**3.5-inch FPV quadcopter with HD video**

**Who and why**
- For pilots who fly fast by video and crash often. They want clean pictures and quick repairs.

**Volume and cost**
- 5,000 a year.
- Works cost: 260 euros complete. Pieces made in-house may take 50 of that.

**Size and performance**
- 3.5-inch propellers, at most 250 x 220 mm over the discs and 90 mm high.
- At most 250 g without battery.
- Full thrust 18 N, 4.5 N per rotor, in short bursts.

**Battery**
- Four cells, 14.8 V, up to 67 x 31 x 40 mm and 125 g, with an XT30 plug.
- Held by the pilot's own strap, 15 to 20 mm wide, drawn to 60 N on each side.
- The pack may push back with 15 N. Plugging and unplugging take 25 N.

**Must accept**
- Camera 20 mm wide, 16 g, pivoting on M2 threads.
- Video transmitter 33.5 x 33.5 x 13 mm, 16 g, M2 on a 25.5 mm square, with two antennas.
- GPS module 18 x 18 x 5 mm, and a 2.4 GHz receiver.
- Control boards on a 25.5 mm M2 square.
- Motors with M2 holes on 9 to 12 mm circles.
- USB-C reachable from outside, 20 N in and out.

**In use**
- Camera tilt 0 to 40 degrees up, set by hand.
- At hover, no more than a third of the rotor vibration reaches the camera.
- In a nose-on hit, the frame strikes before the lens glass.
- A broken arm is changed without soldering. The video equipment comes off as one unit.
- Dry weather, dust and cut grass.

**Maker**
- A small-series drone workshop with hand assembly. It stocks no carbon-fibre sheet and cannot form propeller blades under 1 mm thick.

---

## What the brief means in numbers

I allow 225 g for the aircraft. With the 125 g pack it takes off at 350 g, or 3.4 N. Full thrust of 18 N is 5.2 times that, so everything on board feels about 5 g in a punch.

At full thrust the rotors turn at 37,000 rpm. Each one hovers at 0.86 N, so at 37,000 x √(0.86/4.5) = 16,200 rpm. That is 270 Hz, the frequency the camera must be shielded from.

## Where rotors, pack and head go

| Choice | Taken | Rejected, and why |
|---|---|---|
| Rotor pattern | Wide X, 171 mm diagonal, axes at ±66.4, ±53.8 mm | Square X: the blade tips pass 2.7 mm from the camera guard instead of 8.7 |
| Arms | Four single arms of one shape | One-piece X: a blank of about 150 x 125 mm, and one break scraps it all |
| Battery | On top, behind the head | Underneath: even with the pack on its wide side, the skids grow by 23 mm, and the height goes from 77 to 100 mm |
| Vibration | Whole head on soft mounts | Camera alone: at 16 g it needs mounts about 3.5 times softer, and friction would have to hold the tilt through the rubber |

The propellers are 88.5 mm across. Front and rear discs clear each other by 19 mm.

The arms lie at 36 degrees, not along the 39-degree diagonal. Their centre lines then meet 5.5 mm before and behind the middle, so front and rear roots just clear each other. Left and right butt on a mitre. Two of the four arms are turned over, so one router program makes them all.

## Arms without carbon

Carbon laminate would be the stiff choice, but we do not stock it. Aluminium sheet would shade the receiver's antenna under the tail. Phenolic laminate is cheap, routes cleanly and lets radio through. The plates are 2 mm thick and the arms 4 mm.

- Stress at the outer root screw: 4.5 N x 67.6 mm = 304 N mm. The section is (8.8 - 2.2) x 4²/6 = 17.6 mm³, which gives 17 MPa. The laminate bears about 100.
- Bend over the 60 mm outside the plates, at 7 GPa and 8 mm mean width: about 1.1 mm at full thrust.
- With about 17 g at the tip, the arm resonates near 80 Hz. I tune the flight controller for that, with a notch filter set on the first aircraft. This is the price of the sheet, and it stays open until that aircraft flies steadily; if the filter isn't enough, the arms must be thicker.

Each arm is clamped between bottom and middle plate by two screws into press nuts.

## A head that floats

Two aluminium cheeks hold the transmitter and, 20 mm apart, the camera. They are 2 mm thick beside the transmitter and 3.5 mm beside the lens. A moulded back closes the cage. The head weighs 57 g and rides on four hollow silicone dampers, two upright and two crosswise.

I estimate each damper at 11 N/mm along its axis and 4 across. Vertically that is 2 x 11 + 2 x 4 = 30 N/mm, so the head resonates at 115 Hz. At 270 Hz it passes 1/((270/115)² - 1) = 0.22 of the vibration.

In a punch the front dampers sink about 0.18 mm (half of 2.9 N on 8 N/mm). The transmitter hangs through the middle plate and has 1.3 mm below it.

The tilt has no lock. Two M2 screws on wave washers squeeze the camera between the cheeks. It stops at -11 and 68 degrees.

## Rotor drive

| Per rotor | Needed | Available |
|---|---|---|
| Torque, full thrust | about 0.04 N m (78 W ideal, half efficient, 37,000 rpm) | 0.058 N m for seconds |
| Torque, hover | under 0.01 N m | 0.025 N m steady |
| Speed | 37,000 rpm | 53,000 unloaded (3,600 rpm/V x 14.8 V) |

A gearbox would add mass for nothing, so the propeller sits on the motor's bell. The shaft runs in two 2 x 5 x 2.5 mm shielded ball bearings. A clip and shim under the lower one carry the lift.

The blades taper to 1.05 mm and their trailing edges to 0.5 mm, since ours cannot be thinner. Finer blades would draw less current for the same thrust.

## Holding the pack

The strap runs under two milled rails. A 30.6 mm bar of 2.4 x 2.2 mm, pulled with 60 N at mid-span and taken as freely supported, sees 459 N mm / 1.94 mm³ = 237 MPa. 7075-T6 yields near 500.

The pack has 70 mm between head and tail stop, and 33.2 mm between the rail posts. It lies on a 1.5 mm rubber pad.

The XT30 and USB sockets are screwed to the frame, so plug forces bypass the soft tail pod.

## Materials and processes

The cost aim keeps the frame in flat sheet and metal where crashes or precision need it. At 5,000 a year the soft and hollow pieces repay moulds.

| Pieces | Material | Process and what it asks |
|---|---|---|
| Three plates, arms | Phenolic laminate | Routed; rounded inside corners |
| Side covers, nose bumper, receiver tray, tail pod, feet, antenna holders | TPU | Moulded; draft, and metal sleeves where frame or motor screws clamp through |
| Wire covers | ABS | Moulded; open section |
| Head back | PA6-GF30 | Moulded; slides for vents |
| Propellers | Polycarbonate | Moulded, one tool for each hand |
| Cheeks, head mount, strap rails | 7075-T6 | Milled, anodised |
| Motor base, bell | 7075-T6 | Turned, then milled |
| Rotor ring | 11SMnPb30 steel | Turned from tube, painted |
| Motor shaft | 420 stainless | Turned, hardened, ground |
| Dampers | Silicone | Pressed, stripped off a core pin |
| Battery pad | EPDM | Die-cut |
| Control board | FR4 | Etched, reflowed |

Stators, magnets, bearings, camera, transmitter, antennas, GPS, receiver, sockets and screws are bought.

## Wires

- Battery to board: two 16 AWG leads, with a 470 µF capacitor beside them.
- Each motor: three 22 AWG leads along the arm, under a cover, to pads on top of the board.
- Transmitter: one lead with a plug at each end, 46 mm long, so it can be plugged in with the head held above its place.
- GPS, USB socket and receiver: plugs at the board.

The controller allows 65 A for one second, 30 A for ten and 15 A in the mean. The last two are the XT30's ratings; 65 A is more than twice its peak rating and is to be tested. That alone doesn't settle it: before release the connector's maker must allow 65 A for that second, or the buyer must accept a larger plug. Neither answer is in yet.

## Building and repairing

1. Press the nuts into the middle plate, and fit the head mount and the standoffs whose screw heads get covered. Lay the plate upside down, add arms, bumper and tray, and close with the bottom plate.
2. Fit motors, feet, board, capacitor and battery socket, then solder with the bay open.
3. Add the pod and covers, then the top plate with its rails and pad.
4. Fit the head, and last the propellers.

To change an arm, take off the head, the top plate and the board nut on that arm's outer screw. Peel off the wire cover, remove the motor and root screws, and draw the arm out under the leads.

## Check against the brief

| Target | Verdict |
|---|---|
| 250 x 220 x 90 mm | Met: 221 x 196 x 77 |
| 250 g | Met by estimate: 225 g; to be weighed |
| 18 N thrust | Open, and to be tested; the current limit allows it for about a second, but it draws at least 4 x 156 W / 14.8 V = 42 A, and the XT30 is rated for 30 A at the peak |
| Battery size | Met: 3 mm spare in length, 2.2 in width |
| Strap, 60 N a side | Rails hold, at 237 MPa; the top plate's bending is to be tested |
| Battery push, 15 N | To be tested with a slack strap; the stop is soft |
| XT30, 25 N | Met: about 50 MPa in the middle plate, which bears about 100, even without help from the top plate |
| USB-C, 20 N | Reachable at the tail; its two-screw fixing is to be tested |
| Camera, transmitter, GPS, receiver | Met: 20 mm between the cheeks at the camera, 13 at the transmitter; an 18.1 mm pocket for the GPS, a tray for the receiver |
| Board pattern | Met: 25.5 mm |
| Motors on 9 to 12 mm circles | Met: arm and foot both have slots, since round holes in the foot would take only 12 mm. The slots thin the skid between them to about 2 mm |
| Tilt 0 to 40 degrees | Range met, with stops at -11 and 68; the washers' grip in a punch is to be tested |
| A third of vibration | 0.22 by estimate; to be tested |
| Lens glass | Met: about 0.8 mm behind the cheeks' edge at 40 degrees; the camera's hood stands about 1 mm ahead |
| Arm change without soldering | Met, but head and top plate must come off |
| Head as one unit | Met: four screws and one plug |
| Dust and grass | To be tested; bearings are shielded, but the bay has cooling gaps |
| Cost | Not costed; flat sheet, one arm shape and bought units serve it. Before release, prices and shop hours must be added up against the 260 euros, and our own pieces against their 50 |

Two further points remain. The motor path has no fuse, because a blown one would drop the aircraft. But a short after a crash could then start a fire, so the positive battery lead needs a fuse. This need is missed: a type has to be found that fits beside the capacitor, and proved on the bench before release to carry 65 A for its second and 30 A for ten, and to open only on a dead short. The model doesn't have this fuse. The thick blades will shorten flights somewhat.

design.py (build123d, millimetres) builds the pieces and their assembly, and ends with product, the parts list, where each made piece names the folder of its shop programs. Its other words: bodies: what moves as one, the first standing still; joins: how the copies of a body hold; joints: a tree, each at 0 in the pose drawn; holds_by: the pair that keeps a setting, or hand, or load; stops: copies that meet at the end of a range; cables: drawn only; order: each copy with the way it comes from, and how far; show: about six seconds of the product at work; yearly: how many are made in a year; spec: the ratings, loads, sizes and flows of such a product; drives: what moves each axis; tools: tool points with their payload; balances: it walks, flies, swims or balances. Part 1 of 3:

FILE: design.py
"""3.5-inch FPV quadcopter with a damped camera head. x is its right, y its nose, z up."""

import math
from functools import cache

from build123d import *


# ---------------------------------------------------------------- layout
DIAGONAL, DIAGONAL_ANGLE, ARM_ANGLE = 171, 39, 36
MOTOR_X = DIAGONAL / 2 * math.cos(math.radians(DIAGONAL_ANGLE))
MOTOR_Y = DIAGONAL / 2 * math.sin(math.radians(DIAGONAL_ANGLE))
PLATE_T, ARM_T, BAY = 2, 4, 11
ARM_Z = 10
BOTTOM_Z = ARM_Z - PLATE_T
MIDDLE_Z = ARM_Z + ARM_T
DECK_Z = MIDDLE_Z + PLATE_T
TOP_Z = DECK_Z + BAY
ROOF_Z = TOP_Z + PLATE_T
M2, M2_PITCH, M2_CLEAR, M2_SINK = 2, 0.4, 2.2, 4.5
HEAD_D, HEAD_H = 3.5, 1.1  # M2 button head
DRAFT = 1
SWELL = 0.2  # a silicone lip is thicker by this share when free than as fitted

# ---------------------------------------------------------------- frame; points are on the right side
POST_D, POST_X = 3.5, 12.8
FRONT_POST, MID_POST, REAR_POST = (POST_X, 19), (POST_X, -25.6), (POST_X, -57.6)
HEAD_POST, HEAD_POST_H = (13.5, 25.3), 9
SOCKET_POST, USB_SCREW = (8, -64.8), (4, -77)  # the two sockets are screwed to the frame, inside the pod
STACK = 25.5  # 25.5 x 25.5 flight controller pattern
ROOT_SCREW = (5, 9)
NOSE_POST = (12, 45)  # a strut between bottom and middle plate
LIMITER_D, LIMITER_BORE, LIMITER_GRIP = 3, 2.1, 0.1  # pressed-in metal sleeves take the screws' clamp past the soft pieces
EAR_T, FLANGE_D, FLANGE_T = 1.5, 4, 0.3  # a soft ear, and the flange of the sleeve in it
WASHER = (5, 2.2)
MOUNT_SCREW = (5.5, 62)
NUT_SHANK, NUT_KNURL, NUT_D, NUT_H, NUT_SINK = 3, 3.1, 4.2, 1.2, 1.4  # M2 press nut
PLATE_R = 1.5
BOTTOM_EDGE = [(16.2, 55), (15, 42), (15, 37), (17.3, 28), (18.5, 17), (18.5, 8), (15, 4), (15, -4), (18.5, -8), (18.5, -24),
               (15.5, -28.6), (9, -28.6), (6, -24)]
BOTTOM_VENT, BOTTOM_VENT_Y = (12, 3.5), (25, 32, 39, 46)  # under the transmitter
SUMP, SUMP_DEPTH = (7.3, 18.7, 53.6), 0.8  # room for the head to sink on its dampers: half width, from y, to y
MIDDLE_EDGE = [(9, 70), (9, 61.5), (14.3, 61.5), (16.3, 56), (15, 42), (15, 37), (17.3, 30), (17.3, 22), (19.3, 14), (19.3, -27),
               (16.3, -33), (16.1, -61), (12, -62), (10, -80.3)]  # its tail is the pod's floor
WELL = (7.6, 18.5, 54.5)  # the transmitter hangs through the middle plate: half width, from y, to y
CABLE_HEXAGONS = [(0, -33, 9), (8.5, -45, 7), (-8.5, -45, 7)]  # x, y and width over the flats
TOP_EDGE = [(9.6, 16), (10.2, 21.6), (16, 21.6), (16, 7), (21.2, 1.8), (21.2, -1.8), (18, -4.5), (18, -31), (21.2, -33.8), (21.2, -37.6),
            (16, -44), (15.7, -60.5), (9.6, -60.5), (9.2, -53)]
HEXAGONS = [(-10.3, 17), (-27.8, 7), (-40, 7)]  # y and width over the flats; through the pad, pockets in the top plate
GILL_AT, GILL, GILL_ANGLE = [(9.4, 8.6), (9.4, 4.2)], (7, 1.8), 32
TOP_POCKET, TOP_POCKET_DEPTH = [(9.8, -33), (14.2, -30.2), (14.2, -38.5), (9.8, -43.5)], 0.9
PAD_T, PAD_R = 1.5, 0.8
PAD_EDGE = [(0, 4), (13, -3.4), (13, -18.3), (7.8, -21.3), (7.8, -44.3), (0, -48.8)]
RAIL_X, RAIL_Y, RAIL_SPAN = 18.8, -17.8, 35.6
RAIL_POST_D, RAIL_POST_H, RAIL_W, RAIL_H, RAIL_GAP, RAIL_RAMP = 4.4, 4.5, 2.4, 5.6, 3.4, 3
RAIL_OPENING, RAIL_KNEE, RAIL_HAUNCH, RAIL_BLEND = 30.6, 15.4, 2.4, 1.8

# ---------------------------------------------------------------- arm, foot, wire cover: x runs outward from the motor's axis
ARM_EDGE = [(-55, 4.4), (-13, 3.5), (-8.5, 4.4), (-5.6, 7), (-2.8, 7), (0, 5.6), (2.8, 7), (5.8, 6.8), (7.2, 3.6), (10.2, 0)]
ROOT_GAP, SHAFT_RELIEF = 0.05, 4.8
MOTOR_CIRCLES = (9, 12)  # the slots take motors with 9 to 12 mm hole circles
FOOT_SOLE, FOOT_SEAT, FOOT_BORE = 7.6, ARM_Z - EAR_T, 4.1
FOOT_EDGE = [(-15, 3.5), (-8.5, 4.5), (-5.8, 7.3), (-2.6, 7.3), (0, 5.9), (2.6, 7.3), (6.2, 7.3), (8.6, 4.3), (11.8, 0)]
FOOT_SOLE_EDGE = [(-13.8, 3), (-8.3, 4.2), (-5.7, 7), (-2.6, 7), (0, 5.5), (2.6, 7), (5.7, 7), (7.6, 3.7), (10.4, 0)]
FOOT_LIP_FROM = 5.6
SKID = [(0, -10.4, -7.2, 1.5), (4.4, -12.6, -0.5, 2), (FOOT_SOLE, -13.7, 1, 2.7)]  # z, from x, to x, half width
KEEL = [(4.4, -2, 8.4, 1.3), (FOOT_SOLE, -3, 9.4, 1.9)]
DUCT_FROM, DUCT_TO, DUCT_FOOT, DUCT_TOP, DUCT_H, DUCT_WALL = -51.5, -21, 3.5, 2.4, 3.1, 0.9
SLEEVE_FROM, SLEEVE_TO, SLEEVE_W, SLEEVE_H = -15.5, -8.5, 5.4, 2.6
LEAD_D = 1.3  # 22 AWG motor lead

# ---------------------------------------------------------------- side cover
COVER_Y = (26.6, 22, 11, -24, -33, -57.4)
COVER_LEVELS = [  # z, then the outer and the inner face's x at each y
    (MIDDLE_Z, (16.7, 18.4, 21.1, 21.1, 16.4, 16.5), (15.2, 16.9, 19.6, 19.6, 15.1, 15.0)),
    (20.3, (16.6, 18.3, 20.95, 20.95, 16.3, 16.45), (15.1, 16.5, 19.3, 19.3, 15.0, 14.9)),
    (22.3, (16.55, 18.1, 20.9, 20.9, 16.25, 16.4), (15.05, 16.1, 18.6, 18.6, 14.95, 14.85)),
    (TOP_Z, (16.3, 16.4, 18.4, 18.4, 16.1, 16.3), (14.8, 15.0, 17.0, 17.0, 14.85, 14.75))]
SKIRT_Y = (-20, 13)
HOOD = [(-50, 4.9, 3.3, 4.3), (-57, 5.6, 3.6, 5.6), (-66, 5.6, 3.6, 7.2)]  # along the arm, half width at foot and top, height
HOOD_WALL = 1.1
COVER_DIP = (-14, 4, 25)  # from y, to y, height of the rim there
COVER_STEPS = [(20.3, 0.5, -11), (22.3, 1.1, -13)]  # z, depth, front end
COVER_WINDOWS = [(-42, -39, 18.6, 21), (-48.7, -46.2, 19.3, 22.3), (-56.2, -53, 20, 24)]
COVER_GILLS = [[(12.8, 19.8), (14.2, 19.8), (12.7, 22.2), (11.3, 22.2)], [(15.4, 22.6), (16.7, 22.6), (15.2, 24.9), (13.9, 24.9)]]
DIMPLE_D, DIMPLE_X = 1.3, 20.3
DIMPLES = [(5.5 - 3.5 * k, 20.2) for k in range(4)] + [(7.2 - 3.5 * k, 17) for k in range(4)]
BUSH_D, BUSH_BORE, BUSH_LEAD_IN, COLUMN_TOP = 6, 3.8, 0.4, 24.6
COVER_HOOK = [(15.3, -49.3), (12.1, -49.3), (12.1, -53.9), (13.3, -53.9), (13.3, -50.7), (15.3, -50.7)]  # catches the finger of the pod's lug
LUG_PLAY = 0.15
GUSSET, GUSSET_X = [(27.8, DECK_Z), (36, DECK_Z), (36, 17), (27.8, 23.5)], (12.6, 14)

# ---------------------------------------------------------------- nose bumper and receiver tray
NOSE_EDGE = [(8.8, 67), (14, 63), (16.2, 56), (14.9, 42), (14.9, 37), (17.2, 30), (16.8, 23.4), (12.5, 22), (WELL[0], 22), (WELL[0], WELL[2])]
NOSE_RAMP = [(55.5, ARM_Z), (67.5, 12.4), (67.5, ARM_Z)]
NOSE_POCKET, NOSE_POCKET_DEPTH = (9.3, 13.3, 29, 41), 2.6  # from and to x, from and to y
TRAY_EDGE = [(8, -29.2), (10, -22.9), (15.4, -22.9), (15.4, -28.5), (14.6, -31), (14.6, -53.5), (15.4, -55), (15.4, -60.4), (9.6, -60.4), (9, -67)]
TRAY_ROOM, TRAY_FLOOR, TRAY_EAR_Z, TRAY_EAR_Y = (12.8, -52.2, -30.8), 0.5, MIDDLE_Z - EAR_T, -53.6
TRAY_BELLY, TRAY_BELLY_H = (14.3, -53.2, -31.2), 1  # half width, from y, to y
RECEIVER, RECEIVER_Y = (11, 18, 2.8), -41.5
DIPOLE_Y, DIPOLE_Z, DIPOLE_SPAN, DIPOLE_D, DIPOLE_BODY = -63.7, 12.7, 55, 1, (8, 2.6, 2.4)

# ---------------------------------------------------------------- tail pod
POD_FRONT, POD_WALL = -57.5, 1.4
POD_ROWS = [  # y, half width at the foot, shoulder (x, z), top (x, z)
    (-61, 16.3, (16.1, TOP_Z), (8.4, 34)),
    (-69, 14.9, (14.5, 29.6), (12.3, 32.7)),
    (-73, 14.2, (13.8, 29.2), (12.2, 31.4)),
    (-92, 11.3, (11, 23.2), (10.3, 24.2))]
POD_STOP = [(-53.5, TOP_Z), (-53.7, 35.3), (-55, 35.3), (-58, 34), (-61, 34), (-61, TOP_Z)]  # the battery's rear stop, from the side
POD_STOP_W = (8.7, 7.5)
POD_SLOT, POD_SLOT_RIB = (6.4, -57.6, -54.8), (0.9, 1)  # air leaves behind the stop: half width, from y, to y; its rib's width and depth
POD_LUG = [(9.5, -61), (15.5, -61), (15.5, -55.4), (14.75, -54.6), (14.75, -50.9), (13.5, -50.9), (13.5, -54.2), (11.2, -54.2), (9.5, -55.9)]  # a closed eye round the rear standoff, with a finger
POD_CHIN, POD_CEILING, POD_CORNER_R = -85.8, 32.4, 2
GPS_Y, GPS_Z, GPS_TILT, GPS_SIDE, GPS_H, GPS_SEAT = -82, 28.5, 17, 18, 5, 18.1
GPS_LIP, GPS_LIP_T, GPS_LIP_LAND, GPS_LIP_ANGLE, GPS_REAR_LIP = 0.6, 1.9, 0.2, 25, 8  # the lead-in runs out past the module's edge
GPS_OPENING = (-85.6, -78.2)  # the pocket's floor is open under the side lips
LOUVRE, LOUVRE_PITCH, LOUVRE_DEPTH = [(-70.5, 25.4), (-72.9, 25.4), (-78.7, 18.8), (-76.3, 18.8)], 4.9, 1.7
PORT_TAB, PORT_R, PORT_Z = (6, -89.6, 12.7), 2.2, 15.4  # half width, rear face, lower edge; a plug's body clears the leaning wall
USB_SHELL, USB_MOUTH, USB_LENGTH = (8.94, 3.16), (8.34, 2.56), 7.3  # USB Type-C receptacle
USB_BODY, USB_FLANGE_END = (12, 13.4, 19), -74.5  # its moulded housing: width, underside, top
SEAT_PLAY = 0.1  # round a socket, where it passes the pod's wall
XT_BODY, XT_MOUTH, XT_H, XT_CUP, XT_DEPTH, XT_PIN, XT_PITCH = (10.2, 5.2), (9.2, 4.2), 11.2, 4.3, 6.2, 2, 5  # XT30, male
XT_Y, XT_EAR_D, XT_EAR_T = SOCKET_POST[1], 4.4, 1.6

# ---------------------------------------------------------------- head; side views are (y, z)
VTX_W, VTX_SIDE, VTX_Y, VTX_Z, VTX_HOLES = 13, 33.5, 36.25, 27.25, 25.5
VTX_SCREWS = [(VTX_Y + k * VTX_HOLES / 2, VTX_Z + VTX_HOLES / 2) for k in (-1, 1)]
CAMERA_GAP, PIVOT, TILT, TILT_RANGE = 20, (64, 31), 10, (-11, 68)
CHEEK_IN, CHEEK_WEB, GUARD_IN, GUARD_OUT = VTX_W / 2, VTX_W / 2 + 2, CAMERA_GAP / 2, 13.5
JOG_OUT, JOG_IN, BEVEL = 51.5, 54.5, 3
CHEEK_EDGE = [(19.5, 44.3), (51.5, 44.3), (55.5, 45), (73, 43.3), (76.6, 39.5), (82.2, 23), (80.6, 20), (71.2, 17.2), (68.6, 15), (64.4, 15), (62.4, 17), (19.5, 17)]
CHEEK_WINDOWS = [[(72.6, 37.6), (77.2, 23.8), (71.5, 23.6), (68, 27), (68, 33.5), (61, 35.4), (61, 38.6)],
                 [(62.4, 26.6), (59.8, 23.2), (56.2, 24.2), (56.2, 35), (59.4, 31.8)],
                 [(23, 20), (47, 20), (44, 23.6), (23, 23.6)]]
CHEEK_R = 1.4
SPACERS, SPACER_SEAT, SEAT_D, PIVOT_SEAT_D, WAVE_H = [(56.6, 41), (57, 20)], 12, 4.4, 5.3, 0.5
UFL_AT, UFL_D, UFL_H = (30, 21.8), 1.8, 1.2  # U.FL sockets on the transmitter's flanks, in the cheeks' low windows
UFL_CAP, UFL_TOP, UFL_TAIL, UFL_AXIS = 2.2, 2.3, 2.6, 1.6  # the plug: its cap, height when mated, tail, height of its lead
VTX_PLUG_Z = 25.9  # a JST SH socket of 6 ways in the transmitter's rear face
FRONT_DAMPER, DAMPER_RECESS = (66.5, 19), 6.4
DAMPER_D, DAMPER_WAIST, DAMPER_BORE, DAMPER_LIP, DAMPER_GRIP = 5.4, 4.2, 2.5, 2, 1.5  # as fitted
DAMPER_H = 2 * DAMPER_LIP + DAMPER_GRIP
DAMPER_CONE = [(3.6, 0.2), (DAMPER_D, 1.5), (DAMPER_D, DAMPER_LIP), (DAMPER_WAIST, DAMPER_LIP)]  # diameter and height of its lower half
DAMPER_HOLLOW = [(DAMPER_BORE, 0.4), (3.7, 1.25), (3.7, 1.5), (3.1, 1.9)]
MOUNT_X, MOUNT_Y, MOUNT_STEP, MOUNT_H, MOUNT_THREAD = GUARD_IN - DAMPER_LIP, (59.5, 69), 64.2, (3.4, 5.2), 5
TROUGH_R, TROUGH_DEPTH = 10, 0.6  # in the mount, under the camera's swing: room for the head to sink at any flying tilt
BACK_Y, BACK_Z, BACK_X = (17.8, 28.5), (29.8, 46.4), 10
BACK_BAR_Y, BACK_TAB_Z, EAR_D = 23, 43, 6.2
BACK_R, BACK_LUG = 1.8, (8, 0.4)  # the top bar is rounded, with a lug at each end: from x, height
BULGE = (4.6, 1.3, 43.4)  # half width, height, top
BACK_VENTS = [(side * 6.3, 31.4 + 2.2 * k, 2.4) for side in (-1, 1) for k in range(5)] + [(1.9, 35 + 2 * k, 2.6) for k in range(4)]  # x, z, width
VENT_H = 1
MAST_ROOT, MAST_SWEEP, MAST_RISE = (11.3, 34, 33), 48, 43.5
STEM_D, STEM_FROM, CAP_D, CAP_FROM, CAP_TO, COAX_D = 3.2, 3, 13, 41, 57.7, 1.1
CAP_GROOVES, CAP_GROOVE = 4, (0.5, 0.3, 10)  # width, depth, length
STEM_BORE, COAX_BORE, COAX_FROM = 3, 2.8, -9  # the lead's U.FL plug passes the small bore
COAX_NOTCH, COAX_NOTCH_DEPTH = [(35.2, 29.4), (37.6, 30), (41, 24), (36.8, 24)], 1.4  # lets the lead out under the holder's base
SOCKET_D, COLLAR_D, COLLAR_FROM, SOCKET_TO, SOCKET_SLANT = 5.8, 6.6, 14, 20.5, 28
HOLDER_BASE, HOLDER_LAND = [(32.5, 29), (36, 24.6), (49.5, 24.6), (46.5, 37), (36, 37.4)], 1.5
HOLDER_FACE, HOLDER_X = [(34.4, 29.6), (37, 26.4), (47.6, 26.4), (44, 34.6), (36.6, 35)], 14.6
HOLDER_SCREWS, HOLDER_SEAT = [(45, 28.4), (42.4, 33.4)], 2.5
HOLDER_SHELF = [(40.1, 33.5), (46.1, 22), (54, 22), (54, 42), (46, 42)]  # the screws' heads lie on an open shelf
GATE_LAND = -14.2  # a flat on the base's lower front corner, along the mast
KEY_W, KEY_H = 4, 1.2  # a boss on the cheek takes the holder's screws and its side load

# ---------------------------------------------------------------- 1507 outrunner; z from the top of the arm
POLES, SLOTS, STATOR_D, STATOR_H, STATOR_Z, AIR_GAP = 14, 12, 15, 7, 6.6, 0.2
SHAFT_D, SHAFT_FROM, SHAFT_TO, CLIP_GROOVE = 2, -1.3, 22.3, (1.5, -0.5, 0)
BEARING_D, BEARING_H, BEARING_Z, RACE_D = 5, 2.5, (0.3, 11.5), 3  # MR52ZZ
BEARING_SEAT = BEARING_D - 0.01
BASE_T, BASE_LOBE, BASE_WAIST, BASE_HUB, TUBE_D, TUBE_BORE, TUBE_TOP = 2.5, 4, 9.6, 7.6, 6.5, 4, 14
BELL_D, RING_BORE, RING_FROM, RING_TO = 18.9, 17.6, 6.2, 15
GLUE = 0.04
SPIGOT_BORE, BELL_RIM, BELL_DISH, BELL_TOP, BELL_HUB, RIM_BORE = 16, 17, 16.4, 17.4, 8.4, 17.2
SPOKES, SPOKE_W, WINDOW_D, WINDOW_R = 6, 1.3, (9, 15.6), 0.9
SHAFT_SEAT, SHAFT_COLLAR, SEAT_LEAD_IN = SHAFT_D + 0.01, 2.9, 0.2  # pressed into the bell from below, up to its collar, with retaining compound
MAGNET_W, MAGNET_SLOT, CROWN_Z = 2.9, 3, 13.2  # slots in the bell's crown space the magnets
TIP_D, TIP_FROM, PROP_SCREWS = 1.5, BELL_TOP - 0.1, 5  # T-mount: a 1.5 mm pilot between two M2 screws 5 apart

# ---------------------------------------------------------------- propeller
HUB_D, HUB_H, BLADES = 9.6, 5.7, 3
BLADE_ROWS = [  # radius, chord, pitch angle, thickness, sweep, height of mid-chord
    (3.4, 5.2, 32, 1.7, 0, 2.9), (9, 8.4, 32, 1.5, 0.4, 3), (16, 10.2, 29, 1.3, 0.9, 3), (24, 9.3, 25, 1.2, 0.8, 2.8),
    (34, 7, 21, 1.1, 0.3, 2.4), (41, 5.3, 18, 1.05, -0.2, 2.1), (44.2, 4.2, 17, 1.05, -0.5, 2)]
BLADE_CAMBER, BLADE_LAND = 0.04, 0.5  # polycarbonate fills no blade under 1 mm and no finer trailing edge
AEROFOIL = [(-1, 0), (-0.8, 0.55), (-0.45, 0.88), (0, 1), (0.4, 1), (0.7, 0.9), (0.9, 0.55), (1, 0)]  # place on the chord, trailing edge first, and share of the thickness
ROTORS = {"front right": (1, 1, 101), "front left": (-1, 1, -1), "rear left": (-1, -1, 42), "rear right": (1, -1, 59)}  # sides, first blade's angle

# ---------------------------------------------------------------- electronics
BOARD_W, BOARD_Y, BOARD_T, BOARD_R, BOARD_HOLE = 35, (-21, 16.5), 1.6, 5, 3
TONGUE_W, TONGUE_END, TONGUE_R = 18, -36, 1.5  # the board's tail carries the battery pads and the shunt
GROMMET_D, GROMMET_LIP = 4.5, 2
BOARD_Z = DECK_Z + NUT_H + GROMMET_LIP
BOARD_TOP = BOARD_Z + BOARD_T
CAN_D, CAN_L, CAN_Y, CAN_LEAD, CAN_PITCH, CAN_PAD_Y = 8, 20, -39.5, 1.6, 3.5, -31  # with 20 AWG silicone leads
FOAM, FOAM_SQUEEZE = (6, 16, 1.5), 0.4  # holds the capacitor on the middle plate, apart from the floating board
PHASE_X, PHASE_PITCH, BATTERY_PAD, BATTERY_HOLE = 16.1, 3.9, (6.2, -32.2), 3
PLUG_MOUTH, PLUG_Z, PLUG_HEAD, PLUG_TONGUE = 2.8, BOARD_TOP + 1.46, (2, 2.7), (1.5, 1.3)  # head and tongue: length, height
POWER_D, SIGNAL_D, FLAT_COAX, BEND = 2.4, 0.7, 0.6, 3.2  # 16 and 30 AWG; bend radius in diameters
PHASE_Y = [PHASE_PITCH * (k + 0.5) for k in range(3)]
VIDEO_PLUG, POD_PLUG, RADIO_PLUG = (0, 12.2), (-3.95, -15.1), (5.95, -15.1)  # JST SH sockets of 6, 8 and 4 ways, all open to the rear


# ================================================================ helpers
def both_sides(half):
    """A closed outline from its right half."""
    return half + [(-x, y) for x, y in reversed(half) if x]


def both_flanks(half):
    """A closed outline from its half on +y."""
    return half + [(x, -y) for x, y in reversed(half) if y]


def pair(*points):
    return [(side * x, y) for x, y in points for side in (1, -1)]


def four(x, y):
    return pair((x, y), (x, -y))


def inset(points, by):
    """The outline with each side moved inward."""
    way = math.copysign(1, sum(a[0] * b[1] - a[1] * b[0] for a, b in zip(points, points[1:] + points[:1])))
    moved = []
    for before, at, after in zip(points[-1:] + points[:-1], points, points[1:] + points[:1]):
        u, v = (Vector(at) - Vector(before)).normalized(), (Vector(after) - Vector(at)).normalized()
        shift = Vector(-u.Y - v.Y, u.X + v.X) * (way * by / (1 + u.dot(v)))
        moved.append((at[0] + shift.X, at[1] + shift.Y))
    return moved


def rectangle(x0, x1, y0, y1):
    return [(x0, y0), (x1, y0), (x1, y1), (x0, y1)]


def slope(height, angle=DRAFT):
    return abs(height) * math.tan(math.radians(angle))


def rounded(points, radius):
    with BuildSketch() as sketch:
        Polygon(*points, align=None)
        if radius:
            fillet(sketch.vertices(), radius)
    return sketch.sketch


def lofted(levels, plane=Plane.XY, radius=0):
    """A solid with straight flanks through outlines, each given as (height over the plane, points)."""
    with BuildPart() as part:
        for height, points in levels:
            with BuildSketch(plane.offset(height)):
                add(rounded(points, radius))
        loft(ruled=True)
    return part.part


def prism(points, start, end, plane=Plane.XY, radius=0, over=-math.inf):
    """Its corners are rounded; with over, only those that lie higher than that in the sketch."""
    with BuildPart() as part:
        with BuildSketch(plane.offset(start)) as sketch:
            Polygon(*points, align=None)
            if radius:
                fillet([v for v in sketch.vertices() if v.Y > over], radius)
        extrude(amount=end - start)
    return part.part


def drafted(points, start, end, plane=Plane.XY, radius=0, angle=DRAFT):
    """A prism that narrows from start to end."""
    return lofted([(start, points), (end, inset(points, slope(end - start, angle)))], plane, radius)


def block(x0, x1, y0, y1, z0, z1):
    return prism(rectangle(x0, x1, y0, y1), z0, z1)


def turned(profile):
    """A solid of revolution about z from (diameter, z) points."""
    with BuildPart() as part:
        with BuildSketch(Plane.XZ):
            Polygon(*[(d / 2, z) for d, z in profile], align=None)
        revolve(axis=Axis.Z)
    return part.part


def pin(d, start, end, angle=0):
    """A round rod along z that narrows from start to end by its draft."""
    return turned([(0, start), (d, start), (d - 2 * slope(end - start, angle), end), (0, end)])


def tube(outside, inside, start, end):
    return turned([(inside, start), (outside, start), (outside, end), (inside, end)])


def bush_bore():
    """Slips over a standoff."""
    return turned([(0, DECK_Z), (BUSH_BORE + 1.5 * BUSH_LEAD_IN, DECK_Z), (BUSH_BORE, DECK_Z + BUSH_LEAD_IN), (BUSH_BORE - 2 * slope(BAY, 0.6), TOP_Z), (0, TOP_Z)])


def across(y, z, x=0, side=1):
    """A place whose z points out of the right (1) or left (-1) side."""
    return Pos(side * x, y, z) * Rot(0, side * 90, 0)


def arm_place(sx, sy, z=0):
    """At a motor's axis, x pointing outward along its arm."""
    angle = math.degrees(math.atan2(sy * math.sin(math.radians(ARM_ANGLE)), sx * math.cos(math.radians(ARM_ANGLE))))
    return Pos(sx * MOTOR_X, sy * MOTOR_Y, z) * Rot(0, 0, angle)


def on_arm(x, y):
    """A point of the frame, seen from the front right arm."""
    point = (arm_place(1, 1).inverse() * Pos(x, y)).position
    return point.X, point.Y


def other_hand(part):
    with BuildPart() as twin:
        add(part)
        mirror(about=Plane.YZ, mode=Mode.REPLACE)
    return twin.part


STACK_HOLES = four(STACK / 2, STACK / 2)
NUT_HOLES = STACK_HOLES + four(*ROOT_SCREW)
MOTOR_SCREWS = four(*[MOTOR_CIRCLES[1] / 2 * math.sqrt(0.5)] * 2)
ARM_SCREWS, FOOT_SCREWS = MOTOR_SCREWS[::3], MOTOR_SCREWS[1:3]  # one diagonal clamps the motor to the bare arm, the other holds the foot
FRONT = Plane(origin=(0, 0, 0), x_dir=(-1, 0, 0), z_dir=(0, 1, 0))  # for sections across the body; heights are y
GPS_PLACE = Pos(0, GPS_Y, GPS_Z) * Rot(GPS_TILT, 0, 0)


def mast_place(side=1):
    """At the root of a video antenna, z along it."""
    x, y, z = MAST_ROOT
    return Pos(side * x, y, z) * Rot(0, 0, -90 + side * (90 - MAST_SWEEP)) * Rot(0, 90 - MAST_RISE, 0)


# ================================================================ frame
def make_bottom_plate():
    with BuildPart() as plate:
        with BuildSketch():
            add(rounded(both_sides(BOTTOM_EDGE), PLATE_R))
            with Locations(*[(0, y) for y in BOTTOM_VENT_Y]):
                SlotOverall(*BOTTOM_VENT, mode=Mode.SUBTRACT)
        extrude(amount=PLATE_T)
        add(prism(rectangle(-SUMP[0], *SUMP), PLATE_T - SUMP_DEPTH, PLATE_T, radius=PLATE_R), mode=Mode.SUBTRACT)
        with Locations(*NUT_HOLES, *pair(NOSE_POST, HEAD_POST, MID_POST)):
            Hole(M2_CLEAR / 2)
    return plate.part


def hexagon(flats, radius):
    with BuildSketch() as sketch:
        RegularPolygon(flats / 2, 6, major_radius=False, rotation=30)
        fillet(sketch.vertices(), radius)
    return sketch.sketch


def make_middle_plate():
    with BuildPart() as plate:
        with BuildSketch():
            add(rounded(both_sides(MIDDLE_EDGE), PLATE_R))
            add(rounded(rectangle(-WELL[0], *WELL), PLATE_R), mode=Mode.SUBTRACT)
            for x, y, flats in CABLE_HEXAGONS:
                with Locations((x, y)):
                    add(hexagon(flats, PLATE_R), mode=Mode.SUBTRACT)
        extrude(amount=PLATE_T)
        with Locations(*NUT_HOLES):
            Hole(NUT_SHANK / 2)
        with Locations(*pair(HEAD_POST, MID_POST, REAR_POST, MOUNT_SCREW, USB_SCREW)):
            Hole(M2_CLEAR / 2)
        with Locations(*[Pos(x, y) * Rot(180, 0, 0) for x, y in pair(FRONT_POST, SOCKET_POST)]):  # heads lie flush over arms and tray
            CounterSinkHole(M2_CLEAR / 2, M2_SINK / 2, counter_sink_angle=90)
    return plate.part


def make_top_plate():
    with BuildPart() as plate:
        with BuildSketch():
            add(rounded(both_sides(TOP_EDGE), PLATE_R))
            for x, y in pair(*GILL_AT):
                with Locations((x, y)):
                    SlotOverall(*GILL, rotation=math.copysign(GILL_ANGLE, x), mode=Mode.SUBTRACT)
        extrude(amount=PLATE_T)
        with BuildSketch(Plane.XY.offset(PLATE_T)):
            for y, flats in HEXAGONS:
                with Locations((0, y)):
                    add(hexagon(flats, PAD_R))
            add([rounded(TOP_POCKET, PAD_R), rounded([(-x, y) for x, y in reversed(TOP_POCKET)], PAD_R)])
        extrude(amount=-TOP_POCKET_DEPTH, mode=Mode.SUBTRACT)
        with Locations(*pair(FRONT_POST, MID_POST, REAR_POST, (RAIL_X, RAIL_Y + RAIL_SPAN / 2), (RAIL_X, RAIL_Y - RAIL_SPAN / 2))):
            Hole(M2_CLEAR / 2)
    return plate.part


def make_arm():
    """One shape for all four: two of them lie upside down. The mitred roots butt on the centre line."""
    half = ARM_EDGE[0][1]
    middle = -(MOTOR_X - ROOT_GAP) / math.cos(math.radians(ARM_ANGLE))
    mitre = slope(half, ARM_ANGLE)
    with BuildPart() as arm:
        with BuildSketch():
            add(rounded([(middle + mitre, half), *both_flanks(ARM_EDGE), (middle - mitre, -half)], PLATE_R))
            Circle(SHAFT_RELIEF / 2, mode=Mode.SUBTRACT)
            with PolarLocations(sum(MOTOR_CIRCLES) / 4, 4, 45):
                SlotCenterToCenter((MOTOR_CIRCLES[1] - MOTOR_CIRCLES[0]) / 2, M2_CLEAR, mode=Mode.SUBTRACT)
        extrude(amount=ARM_T)
        with Locations(on_arm(STACK / 2, STACK / 2), on_arm(*ROOT_SCREW)):
            Hole(M2_CLEAR / 2)
    return arm.part


def make_battery_pad():
    with BuildPart() as pad:
        with BuildSketch():
            add(rounded(both_sides(PAD_EDGE), PAD_R))
            for y, flats in HEXAGONS:
                with Locations((0, y)):
                    add(hexagon(flats, PAD_R), mode=Mode.SUBTRACT)
        extrude(amount=PAD_T)
    return pad.part


def rail_plan():
    with BuildSketch() as plan:
        Rectangle(RAIL_SPAN, RAIL_W)
        with GridLocations(RAIL_SPAN, 0, 2, 1):
            Circle(RAIL_POST_D / 2)
        fillet([v for v in plan.vertices() if abs(abs(v.Y) - RAIL_W / 2) < 0.01], RAIL_BLEND)
    return plan.sketch


def make_strap_rail():
    """The battery strap passes under its bar. It lies along x."""
    end = RAIL_SPAN / 2 + RAIL_POST_D
    side = [(RAIL_KNEE - RAIL_RAMP, RAIL_H), (RAIL_KNEE, RAIL_POST_H), (end, RAIL_POST_H), (end, 0), (RAIL_OPENING / 2, 0),
            (RAIL_OPENING / 2, RAIL_HAUNCH), (RAIL_OPENING / 2 - RAIL_RAMP, RAIL_GAP)]
    with BuildPart() as rail:
        extrude(rail_plan(), amount=RAIL_H)
        add(prism(both_sides(side), -RAIL_POST_D, RAIL_POST_D, Plane.XZ), mode=Mode.INTERSECT)
        with GridLocations(RAIL_SPAN, 0, 2, 1):
            Hole(M2 / 2)
    return rail.part


def motor_slot(width, start, end, angle=0):
    """Room for a screw on any of the motor circles. It narrows from start to end by its draft."""
    with BuildPart() as slot:
        for z, wide in ((start, width), (end, width - 2 * slope(end - start, angle))):
            with BuildSketch(Plane.XY.offset(z)):
                SlotCenterToCenter((MOTOR_CIRCLES[1] - MOTOR_CIRCLES[0]) / 2, wide)
        loft(ruled=True)
    return slot.part


def make_foot():
    """A skid under the motor, with a lip round the arm's tip."""
    top = ARM_Z + ARM_T
    with BuildPart() as foot:
        add(lofted([(FOOT_SOLE, both_flanks(FOOT_SOLE_EDGE)), (ARM_Z, both_flanks(FOOT_EDGE))], radius=1.2))
        for rib in (SKID, KEEL):
            add(lofted([(z, rectangle(x0, x1, -half, half)) for z, x0, x1, half in rib], radius=1))
        with BuildPart():  # the lip
            add(drafted(both_flanks(FOOT_EDGE), ARM_Z, top, radius=1.2))
            add(drafted(rectangle(FOOT_LIP_FROM, 15, -10, 10), ARM_Z, top, angle=5), mode=Mode.INTERSECT)
            add(drafted(inset(both_flanks(ARM_EDGE[1:]), -0.15), top, ARM_Z, radius=PLATE_R), mode=Mode.SUBTRACT)
        for angle, seat in ((45, ARM_Z), (135, FOOT_SEAT)):  # the diagonals of the arm screws and the foot screws
            with PolarLocations(sum(MOTOR_CIRCLES) / 4, 2, angle):
                add(motor_slot(LIMITER_D - LIMITER_GRIP, 0, ARM_Z), mode=Mode.SUBTRACT)  # sleeves are pressed in at the motor's own circle
                add(motor_slot(FOOT_BORE + 2 * slope(FOOT_SEAT), 0, seat, DRAFT), mode=Mode.SUBTRACT)
    return foot.part


def channel(foot, top, height, floor=0):
    """A section with bevelled shoulders, standing on floor."""
    return both_sides([(top, floor + height), (foot - 0.15, floor + height - (foot - top)), (foot, floor)])


def make_wire_cover():
    with BuildPart() as cover:
        add(prism(channel(DUCT_FOOT, DUCT_TOP, DUCT_H), DUCT_FROM, DUCT_TO, Plane.YZ))
        add(prism(channel(DUCT_FOOT - DUCT_WALL, DUCT_TOP - 0.45, DUCT_H - DUCT_WALL - 0.1), DUCT_FROM, DUCT_TO, Plane.YZ), mode=Mode.SUBTRACT)
    return cover.part


def cover_wall(share=None):
    """The side cover's wall; with a share, all that lies inboard of that part of its thickness."""
    levels = []
    for z, outer, inner in COVER_LEVELS:
        if share is None:
            levels.append((z, list(zip(outer, COVER_Y)) + list(zip(inner, COVER_Y))[::-1]))
        else:
            levels.append((z, [(i + (o - i) * share, y) for o, i, y in zip(outer, inner, COVER_Y)] + [(0, COVER_Y[-1]), (0, COVER_Y[0])]))
    return lofted(levels)


def hood(sy, wall=0.0):
    """Where the motor leads of the front (1) or rear (-1) arm enter the body; with a wall, the room inside."""
    below = 1 if wall else 0
    rows = [(x + below * (k == 0), channel(foot - wall, top - wall / 2, high - wall + below, MIDDLE_Z - below)) for k, (x, foot, top, high) in enumerate(HOOD)]
    return arm_place(1, sy) * lofted(rows, Plane.YZ)


def cover_windows():
    """Openings and dimples in the side cover's flank."""
    with BuildPart() as windows:
        for y0, y1, z0, z1 in COVER_WINDOWS:
            add(prism(rectangle(y0, y1, z0, z1), 14.4, 24, Plane.YZ))
        for points in COVER_GILLS:
            add(prism(points, 15, 24, Plane.YZ))
        with Locations(*[across(y, z) for y, z in DIMPLES]):
            add(pin(DIMPLE_D, DIMPLE_X, 24))
    return windows.part


def cover_rim():
    """What is taken off the side cover's rim: a cooling gap, and room for the head's damper."""
    with BuildPart() as rim:
        y0, y1, z = COVER_DIP
        add(prism([(y0, z), (y1, z), (y1 + 3, TOP_Z + 1), (y0 - 3, TOP_Z + 1)], 16.5, 24, Plane.YZ))
        add(block(9, 24, HEAD_POST[1] - 3.5, 40, COLUMN_TOP, TOP_Z + 1))
    return rim.part


@cache
def make_right_cover():
    with BuildPart() as cover:
        add(cover_wall())
        for y0, y1 in ((-60, SKIRT_Y[0]), (SKIRT_Y[1], 30)):  # elsewhere it stands on the middle plate
            add(block(0, 24, y0, y1, MIDDLE_Z, DECK_Z), mode=Mode.SUBTRACT)
        for z, depth, front in COVER_STEPS:
            x = COVER_LEVELS[1][1][2] - depth
            run = [(x, front - 2), (x + 1.5, front), (24, front), (24, -34), (16.6, -34), (x, COVER_Y[3] + depth / 4)]
            add(drafted(inset(run, -slope(TOP_Z - z)), TOP_Z, z), mode=Mode.SUBTRACT)
        for sy in (1, -1):
            add(hood(sy) - cover_wall(0.5))
            add(hood(sy, HOOD_WALL), mode=Mode.SUBTRACT)
        add(prism(inset(both_sides(MIDDLE_EDGE), -0.2), MIDDLE_Z - 1, DECK_Z), mode=Mode.SUBTRACT)
        # bushes over two standoffs hold it in place
        x, y = MID_POST
        add(drafted(rectangle(x, 18, y - 0.8, y + 0.8), DECK_Z, TOP_Z, angle=0.6) & cover_wall(0.4))
        add(drafted(rectangle(HEAD_POST[0], 17.4, HEAD_POST[1] - 1.5, COVER_Y[0] - 0.2), DECK_Z, COLUMN_TOP) & cover_wall(0.4))
        add(lofted([(GUSSET_X[0], GUSSET), (GUSSET_X[1], GUSSET)], Plane.YZ) & drafted(rectangle(*GUSSET_X, 26, 37), DECK_Z, 24))
        with Locations(MID_POST, HEAD_POST):
            add(pin(BUSH_D, DECK_Z, TOP_Z, DRAFT))
            add(bush_bore(), mode=Mode.SUBTRACT)
        add(drafted(COVER_HOOK, TOP_Z, DECK_Z, angle=0.6))
        add(drafted(inset(POD_LUG, -LUG_PLAY), DECK_Z, TOP_Z, angle=0.6) & block(POD_LUG[3][0] - 1, 20, -60, COVER_HOOK[-1][1] - 1, 0, 30), mode=Mode.SUBTRACT)
        add(cover_rim(), mode=Mode.SUBTRACT)
        add(cover_windows(), mode=Mode.SUBTRACT)
    return cover.part


def make_left_cover():
    return other_hand(make_right_cover())


def make_nose_bumper():
    """Fills the gap between bottom and middle plate, round the foot of the transmitter."""
    with BuildPart() as nose:
        add(drafted(both_sides(NOSE_EDGE), MIDDLE_Z, ARM_Z, radius=1))
        add(prism(NOSE_RAMP, -20, 20, Plane.YZ), mode=Mode.SUBTRACT)
        pocket = drafted(rectangle(*NOSE_POCKET), MIDDLE_Z, MIDDLE_Z - NOSE_POCKET_DEPTH, radius=1.5)
        add([pocket, other_hand(pocket)], mode=Mode.SUBTRACT)
        for point, d in ((HEAD_POST, LIMITER_D - LIMITER_GRIP), (NOSE_POST, POST_D + 0.1), (MOUNT_SCREW, HEAD_D + 0.5)):  # the last lets a key reach the head mount's screws
            with Locations(*pair(point)):
                add(pin(d + 2 * slope(ARM_T), ARM_Z, MIDDLE_Z, DRAFT), mode=Mode.SUBTRACT)
    return nose.part


def make_receiver_tray():
    """Under the tail: holds the receiver and its T antenna against the middle plate."""
    half, rear, front = TRAY_ROOM
    width, length, height = DIPOLE_BODY
    with BuildPart() as tray:
        add(drafted(both_sides(TRAY_EDGE), MIDDLE_Z, ARM_Z, radius=1, angle=2))
        add(drafted(rectangle(-TRAY_BELLY[0], *TRAY_BELLY), ARM_Z, ARM_Z - TRAY_BELLY_H, radius=2, angle=25))
        add(drafted(rectangle(-half, half, rear, front), MIDDLE_Z, ARM_Z + TRAY_FLOOR, radius=2), mode=Mode.SUBTRACT)
        for side in (1, -1):
            add(prism(rectangle(side * (POST_X - 3), side * 20, -70, TRAY_EAR_Y), ARM_Z, TRAY_EAR_Z), mode=Mode.SUBTRACT)
        add(drafted(rectangle(-width / 2 - 0.2, width / 2 + 0.2, DIPOLE_Y - length / 2 - 0.15, DIPOLE_Y + length / 2 + 0.15), MIDDLE_Z, MIDDLE_Z - height - 0.1), mode=Mode.SUBTRACT)
        add(block(-12, 12, DIPOLE_Y - 0.6, DIPOLE_Y + 0.6, DIPOLE_Z - 0.6, MIDDLE_Z), mode=Mode.SUBTRACT)
        add(block(-1, 1, DIPOLE_Y, rear + 1, MIDDLE_Z - height - 0.1, MIDDLE_Z), mode=Mode.SUBTRACT)
        with Locations(*pair(MID_POST, REAR_POST)):
            add(pin(LIMITER_D - LIMITER_GRIP + 2 * slope(ARM_T), ARM_Z, MIDDLE_Z, DRAFT), mode=Mode.SUBTRACT)
    return tray.part


def pod_section(foot, shoulder, top, wall=0.0):
    return both_sides([(top[0] - wall / 2, top[1] - wall), (shoulder[0] - wall, shoulder[1] - wall / 2), (foot - wall, DECK_Z - bool(wall))])


def pod_room():
    """The pod's inside, open below and to the front."""
    foot, shoulder = POD_ROWS[0][1], POD_ROWS[0][2][0]
    with BuildPart() as room:
        add(lofted([(y, pod_section(*row, POD_WALL)) for y, *row in POD_ROWS], FRONT))
        add(GPS_PLACE * block(-20, 20, -20, GPS_SEAT / 2 + POD_WALL, -GPS_H - POD_WALL, 10) + block(-20, 20, -95, -70.5, 25.5, 40), mode=Mode.SUBTRACT)
        add(lofted([(DECK_Z - 1, rectangle(-20, 20, -95, POD_CHIN)), (30, rectangle(-20, 20, -95, POD_CHIN + 0.25))]), mode=Mode.SUBTRACT)
        add(prism(both_sides([(shoulder - POD_WALL - 0.1, TOP_Z - POD_WALL), (foot - POD_WALL - 0.1, DECK_Z - 1)]), -62, -50, FRONT))
        add(drafted(rectangle(-POD_SLOT[0], POD_SLOT[0], -62, POD_STOP[2][0]), TOP_Z - 2, POD_CEILING))
    return room.part


def gps_pocket():
    """18.1 mm square at its floor. The front wall stands upright."""
    half, rise = GPS_SEAT / 2, GPS_H + 4
    front = half + slope(rise, GPS_TILT + DRAFT)
    return GPS_PLACE * lofted([(-GPS_H, rectangle(-half, half, -half, half)), (4, rectangle(-half - slope(rise, 0.7), half + slope(rise, 0.7), -half, front))])


def pod_louvres(side):
    with BuildPart() as louvres:
        for k in range(3):
            add(prism([(y - k * LOUVRE_PITCH, z) for y, z in LOUVRE], side * 9, side * 20, Plane.YZ))
        (y0, x0), (y1, x1) = [(row[0], row[2][0] - LOUVRE_DEPTH) for row in (POD_ROWS[1], POD_ROWS[3])]
        add(prism([(side * x0, y0), (side * x1, y1), (side * 20, y1), (side * 20, y0)], DECK_Z, 30), mode=Mode.INTERSECT)
    return louvres.part


def xt_outline(width, depth):
    """The XT30's keyed section: two corners are cut off at the minus pole."""
    cut = depth * 0.27
    return both_flanks([(-width / 2, depth / 2 - cut), (-width / 2 + cut, depth / 2), (width / 2, depth / 2)])


def usb_outline(size, start, end):
    with BuildPart() as part:
        with BuildSketch(FRONT.offset(start)):
            with Locations((0, PORT_Z)):
                SlotOverall(*size)
        extrude(amount=end - start)
    return part.part


def usb_seat():
    return usb_outline([size + SEAT_PLAY for size in USB_SHELL], -93, POD_CHIN + 0.1)


def pod_slot():
    half, rear, front = POD_SLOT
    width, depth = POD_SLOT_RIB
    return drafted(both_sides([(width / 2, front - depth), (width / 2, front), (half, front), (half, rear)]), POD_STOP[1][1], POD_CEILING)


def gps_lip(outside):
    """A section across a lip, from the pocket's wall outward: the barb, its lead-in, and the points outside."""
    return [(-GPS_LIP, 0), (-GPS_LIP, GPS_LIP_LAND), (slope(GPS_LIP_T - GPS_LIP_LAND, GPS_LIP_ANGLE) - GPS_LIP, GPS_LIP_T), *outside]


@cache
def make_tail_pod():
    """Carries the GPS, and covers the battery socket and the USB socket."""
    nose, foot, (shoulder, _), _ = POD_ROWS[0]
    half = GPS_SEAT / 2
    with BuildPart() as pod:
        add(lofted([(y, pod_section(*row)) for y, *row in POD_ROWS], FRONT))
        add(GPS_PLACE * block(-20, 20, -20, -half - POD_WALL, -20, 10), mode=Mode.SUBTRACT)
        fillet([edge for edge in pod.faces().sort_by(Axis.Y)[0].edges() if edge.length > 5 and abs(edge.center().X) > half], POD_CORNER_R)
        add(lofted([(DECK_Z, rectangle(-foot, foot, nose, POD_FRONT)), (TOP_Z, rectangle(-shoulder, shoulder, nose, POD_FRONT - 0.15))]))
        add(prism(POD_STOP, -10, 10, Plane.YZ) & prism(both_sides([(POD_STOP_W[1], POD_STOP[1][1]), (POD_STOP_W[0], TOP_Z)]), -62, -50, FRONT))
        add(pod_room(), mode=Mode.SUBTRACT)
        add(pod_slot(), mode=Mode.SUBTRACT)
        with Locations((0, XT_Y)):
            add(prism(inset(rectangle(-XT_BODY[0] / 2, XT_BODY[0] / 2, -XT_BODY[1] / 2, XT_BODY[1] / 2), -2 * SEAT_PLAY), TOP_Z, TOP_Z + XT_H), mode=Mode.SUBTRACT)
        lug = drafted(POD_LUG, DECK_Z, TOP_Z, angle=0.6)
        add([lug, other_hand(lug)])
        with Locations(*pair(REAR_POST)):
            add(bush_bore(), mode=Mode.SUBTRACT)
        add(gps_pocket(), mode=Mode.SUBTRACT)
        add(drafted(rectangle(-half + 0.1, half - 0.1, *GPS_OPENING), DECK_Z, 26, angle=0.6), mode=Mode.SUBTRACT)
        lip = gps_lip([(1.5, GPS_LIP_T), (2.6, -1.8), (0.15, -1.8), (0.15, 0)])
        for side in (1, -1):
            add(GPS_PLACE * prism([(side * (half + x), z) for x, z in lip], -half, half, FRONT) & drafted(rectangle(-20, 20, *GPS_OPENING), DECK_Z, 35, angle=0.6))
        lip = gps_lip([(POD_WALL, GPS_LIP_T), (POD_WALL, -2), (0, -2), (0, 0)])
        add(GPS_PLACE * prism([(-half - y, z) for y, z in lip], -GPS_REAR_LIP / 2, GPS_REAR_LIP / 2, Plane.YZ))
        width, rear, low = PORT_TAB
        add(prism(both_sides([(width + 0.1, DECK_Z + 4), (width - 0.1, low)]), rear, POD_CHIN, FRONT, PORT_R)
            & prism([(rear, low), (POD_CHIN - 0.1, low), (POD_CHIN, DECK_Z + 4), (rear, DECK_Z + 4)], -10, 10, Plane.YZ))
        add(usb_seat(), mode=Mode.SUBTRACT)
        for side in (1, -1):
            add(pod_louvres(side), mode=Mode.SUBTRACT)
    return pod.part


# ================================================================ head
def cheek_bevels():
    """The two edges of the camera guard that are bevelled by 45 degrees, each from (y, z) to (y, z) with the metal on its right."""
    return [(CHEEK_EDGE[2], CHEEK_EDGE[3]), ((JOG_OUT, CHEEK_EDGE[-1][1]), (JOG_OUT, CHEEK_EDGE[0][1]))]


def key_plan(width):
    with BuildSketch() as plan:
        SlotArc(Edge.make_line(*HOLDER_SCREWS), width)
    return plan.sketch


@cache
def make_right_cheek():
    with BuildPart() as cheek:
        with BuildSketch(Plane.YZ.offset(CHEEK_IN)):
            add(rounded(CHEEK_EDGE, 2))
            for window in CHEEK_WINDOWS:
                add(rounded(window, CHEEK_R), mode=Mode.SUBTRACT)
        extrude(amount=GUARD_OUT - CHEEK_IN)
        add(block(CHEEK_WEB, GUARD_OUT, 0, JOG_OUT, 0, 50), mode=Mode.SUBTRACT)
        add(block(CHEEK_IN, GUARD_IN, JOG_IN, 90, 0, 50), mode=Mode.SUBTRACT)
        extrude(Plane.YZ.offset(CHEEK_WEB) * key_plan(KEY_W), amount=KEY_H, dir=(1, 0, 0))
        for start, end in cheek_bevels():
            way = Vector(0, end[0] - start[0], end[1] - start[1])
            section = Plane(origin=(GUARD_OUT, *start), x_dir=(1, 0, 0), z_dir=way)
            add(prism([(1, BEVEL + 1), (-BEVEL, 0), (-BEVEL, -2), (1, -2)], -8, way.length + 8, section), mode=Mode.SUBTRACT)
        for points, d in ((VTX_SCREWS + SPACERS + [PIVOT], M2_CLEAR), (HOLDER_SCREWS, M2), ([FRONT_DAMPER], DAMPER_WAIST)):
            with Locations(*[across(y, z) for y, z in points]):
                Hole(d / 2)
        for points, d in ((SPACERS, SEAT_D), ([PIVOT], PIVOT_SEAT_D)):
            with Locations(*[across(y, z) for y, z in points]):
                add(pin(d, SPACER_SEAT, GUARD_OUT), mode=Mode.SUBTRACT)
        with Locations(across(*FRONT_DAMPER)):
            add(pin(DAMPER_RECESS, GUARD_IN + DAMPER_GRIP, GUARD_OUT), mode=Mode.SUBTRACT)
    return cheek.part


def make_left_cheek():
    return other_hand(make_right_cheek())


def mount_plan():
    return rounded(rectangle(-MOUNT_X, MOUNT_X, *MOUNT_Y), 0.5)


def make_head_mount():
    """On the middle plate's tongue; the front dampers are screwed to its ends."""
    low, high = MOUNT_H
    with BuildPart() as mount:
        extrude(mount_plan(), amount=high)
        add(block(-MOUNT_X, MOUNT_X, MOUNT_Y[0], MOUNT_STEP, low, high), mode=Mode.SUBTRACT)
        with BuildSketch(Plane.YZ):
            with Locations((PIVOT[0], high - TROUGH_DEPTH + TROUGH_R)):
                Circle(TROUGH_R)
        extrude(amount=MOUNT_X, both=True, mode=Mode.SUBTRACT)
        with Locations(*pair(MOUNT_SCREW)):
            Hole(M2 / 2)
        with Locations(*[across(FRONT_DAMPER[0], FRONT_DAMPER[1] - DECK_Z, MOUNT_X, side) for side in (1, -1)]):
            add(turned([(0, 0), (M2, 0), (M2, -MOUNT_THREAD), (M2 - M2_PITCH, -MOUNT_THREAD), (M2 - M2_PITCH, -MOUNT_THREAD - 1.2), (0, -MOUNT_THREAD - 1.2)]), mode=Mode.SUBTRACT)
    return mount.part


def damper_ends(half):
    """A run of (diameter, z) points up the free damper, from those of its lower half."""
    half = [(half[0][0], -SWELL * DAMPER_LIP), *half]
    return half + [(d, DAMPER_H - z) for d, z in reversed(half)]


def make_damper():
    with BuildPart() as damper:
        add(turned(damper_ends(DAMPER_CONE) + damper_ends(DAMPER_HOLLOW)[::-1]))
    return damper.part


def back_room():
    """The head back's inside, where cheeks and transmitter end."""
    top, ear = CHEEK_EDGE[0][1] + 0.1, TOP_Z - 1
    lean = slope(top - ear, 0.6)
    return lofted([(ear, rectangle(-CHEEK_WEB - lean, CHEEK_WEB + lean, CHEEK_EDGE[0][0] - lean, 35)), (top, rectangle(-CHEEK_WEB, CHEEK_WEB, CHEEK_EDGE[0][0], 35))])

def back_vents():
    with BuildPart() as vents:
        for x, z, width in BACK_VENTS:
            add(block(x - width / 2, x + width / 2, 12, CHEEK_EDGE[0][0] + 0.3, z - VENT_H / 2, z + VENT_H / 2))
    return vents.part


@cache
def make_head_back():
    """Closes the cage behind the transmitter; its ears ride on the rear dampers."""
    (y0, y1), (z0, z1) = BACK_Y, BACK_Z
    ear_x, ear_y = HEAD_POST
    lug_x, lug_h = BACK_LUG
    with BuildPart() as back:
        for x0, x1, top in ((-lug_x, lug_x, z1 - lug_h), (lug_x, 12, z1), (-12, -lug_x, z1)):
            side = [(y0, z0), (y0 + 0.2, top), (BACK_BAR_Y, top), (BACK_BAR_Y + 0.6, BACK_TAB_Z + 0.6), (y1 - 2.4, BACK_TAB_Z - 0.6),
                    (y1 - 0.2, 34), (y1, TOP_Z), (ear_y - EAR_D / 2 + 0.1, TOP_Z), (ear_y - EAR_D / 2, z0)]
            add(prism(side, x0, x1, Plane.YZ, BACK_R, top - 1))
        add(prism(both_sides([(BACK_X - 0.1, z1 + 0.1), (BACK_X + 0.15, TOP_Z)]), 10, 35, FRONT, BACK_R / 2, z0), mode=Mode.INTERSECT)
        width, height, top = BULGE
        add(prism([(y0 + 2, z0), (y0 - height, z0), (y0 - height + 0.15, top), (y0 + 2, top)], -6, 6, Plane.YZ, height, z0)
            & drafted(rectangle(-width, width, 10, 25), z0, z1))
        with BuildSketch(Plane.XY.offset(TOP_Z)):
            with Locations((0, ear_y)):
                SlotCenterToCenter(2 * ear_x, EAR_D - 0.4)
            with Locations(*pair(HEAD_POST)):
                Circle(EAR_D / 2)
        extrude(amount=DAMPER_GRIP)
        add(back_room(), mode=Mode.SUBTRACT)
        with Locations(*pair(HEAD_POST)):
            Hole(DAMPER_WAIST / 2)
        with Locations(across(*VTX_SCREWS[0])):
            Hole(M2_CLEAR / 2)
        add(back_vents(), mode=Mode.SUBTRACT)
    return back.part


def holder_draw():
    """The way the holder leaves its mould: outward, and square to the mast."""
    along = (mast_place() * Pos(0, 0, 1)).position - Vector(MAST_ROOT)
    return (Vector(1, 0, 0) - along * along.X).normalized()


def leaning(points, height):
    """A drafted prism that stands on the cheek's web and leans along the holder's draw."""
    shift = holder_draw() * (height / holder_draw().X)
    return lofted([(CHEEK_WEB, points), (CHEEK_WEB + height, [(y + shift.Y, z + shift.Z) for y, z in inset(points, slope(height, 2 * DRAFT))])], Plane.YZ)


def holder_bore():
    """Grips the antenna's stem, and lets its lead and plug through."""
    return mast_place() * turned([(0, COAX_FROM), (COAX_BORE, COAX_FROM), (COAX_BORE, STEM_FROM), (STEM_BORE, STEM_FROM), (STEM_BORE, SOCKET_TO + 10), (0, SOCKET_TO + 10)])


def key_recess():
    low, high = [Vector(point) for point in HOLDER_SCREWS]
    with BuildPart() as recess:
        for height, longer, play in ((0, 0.6, 0.5), (KEY_H, 0, 0.2)):
            with BuildSketch(Plane.YZ.offset(CHEEK_WEB + height)):
                SlotArc(Edge.make_line(low, high + (high - low).normalized() * longer), KEY_W + play)
        loft(ruled=True)
    return recess.part


@cache
def make_right_holder():
    with BuildPart() as socket:
        add(turned([(0, -8), (SOCKET_D, -8), (SOCKET_D, COLLAR_FROM - 0.5), (COLLAR_D, COLLAR_FROM), (COLLAR_D, SOCKET_TO + 3), (0, SOCKET_TO + 3)]))
        with Locations(Pos(0, 0, SOCKET_TO) * Rot(0, SOCKET_SLANT, 0)):
            Box(20, 20, 10, align=(Align.CENTER, Align.CENTER, Align.MIN), mode=Mode.SUBTRACT)
    with BuildPart() as holder:
        add(lofted([(CHEEK_WEB, HOLDER_BASE), (CHEEK_WEB + HOLDER_LAND, inset(HOLDER_BASE, slope(HOLDER_LAND))), (HOLDER_X, HOLDER_FACE)], Plane.YZ))
        add(leaning(HOLDER_BASE, HOLDER_X), mode=Mode.INTERSECT)
        add(mast_place() * block(-20, 20, -20, 20, -30, GATE_LAND), mode=Mode.SUBTRACT)
        add(mast_place() * socket.part - block(0, CHEEK_WEB, 0, 60, 0, 60))
        add(key_recess(), mode=Mode.SUBTRACT)
        add(prism(HOLDER_SHELF, CHEEK_WEB + HOLDER_SEAT, HOLDER_X + 1, Plane.YZ, HEAD_D / 2), mode=Mode.SUBTRACT)
        with Locations(*[across(y, z) for y, z in HOLDER_SCREWS]):
            add(pin(M2_CLEAR, CHEEK_WEB, HOLDER_X), mode=Mode.SUBTRACT)
        add(holder_bore(), mode=Mode.SUBTRACT)
        add(leaning(COAX_NOTCH, COAX_NOTCH_DEPTH), mode=Mode.SUBTRACT)
    return holder.part


def make_left_holder():
    return other_hand(make_right_holder())


# ================================================================ motor and propeller
def base_plan():
    """Four lobes for the screws, with air and the leads passing between them."""
    with BuildSketch() as plan:
        Circle(BASE_WAIST / 2)
        with PolarLocations(MOTOR_CIRCLES[1] / 4, 4, 45):
            SlotCenterToCenter(MOTOR_CIRCLES[1] / 2, BASE_LOBE)
        fillet([v for v in plan.vertices() if abs(Vector(v).length - BASE_WAIST / 2) < 0.01 and abs(v.Y) > 0.01], 1.6)
    return plan.sketch


def make_motor_base():
    with BuildPart() as base:
        extrude(base_plan(), amount=BASE_T)
        add(turned([(0, BASE_T), (BASE_HUB, BASE_T), (BASE_HUB, STATOR_Z), (TUBE_D, STATOR_Z), (TUBE_D, TUBE_TOP - 0.2), (TUBE_D - 0.4, TUBE_TOP), (0, TUBE_TOP)]))
        low, high = BEARING_Z[0] + BEARING_H, BEARING_Z[1]
        add(turned([(0, 0), (BEARING_SEAT + 0.6, 0), (BEARING_SEAT, 0.3), (BEARING_SEAT, low), (TUBE_BORE, low), (TUBE_BORE, high), (BEARING_SEAT, high),
                    (BEARING_SEAT, TUBE_TOP - 0.15), (BEARING_SEAT + 0.3, TUBE_TOP), (0, TUBE_TOP)]), mode=Mode.SUBTRACT)
        with Locations(*MOTOR_SCREWS):
            Hole(M2 / 2)
    return base.part


def bell_windows():
    with BuildSketch() as windows:
        Circle(WINDOW_D[1] / 2)
        Circle(WINDOW_D[0] / 2, mode=Mode.SUBTRACT)
        with PolarLocations(WINDOW_D[1] / 4, SPOKES):
            Rectangle(WINDOW_D[1] / 2 + 1, SPOKE_W, mode=Mode.SUBTRACT)
        fillet(windows.vertices(), WINDOW_R)
    return windows.sketch
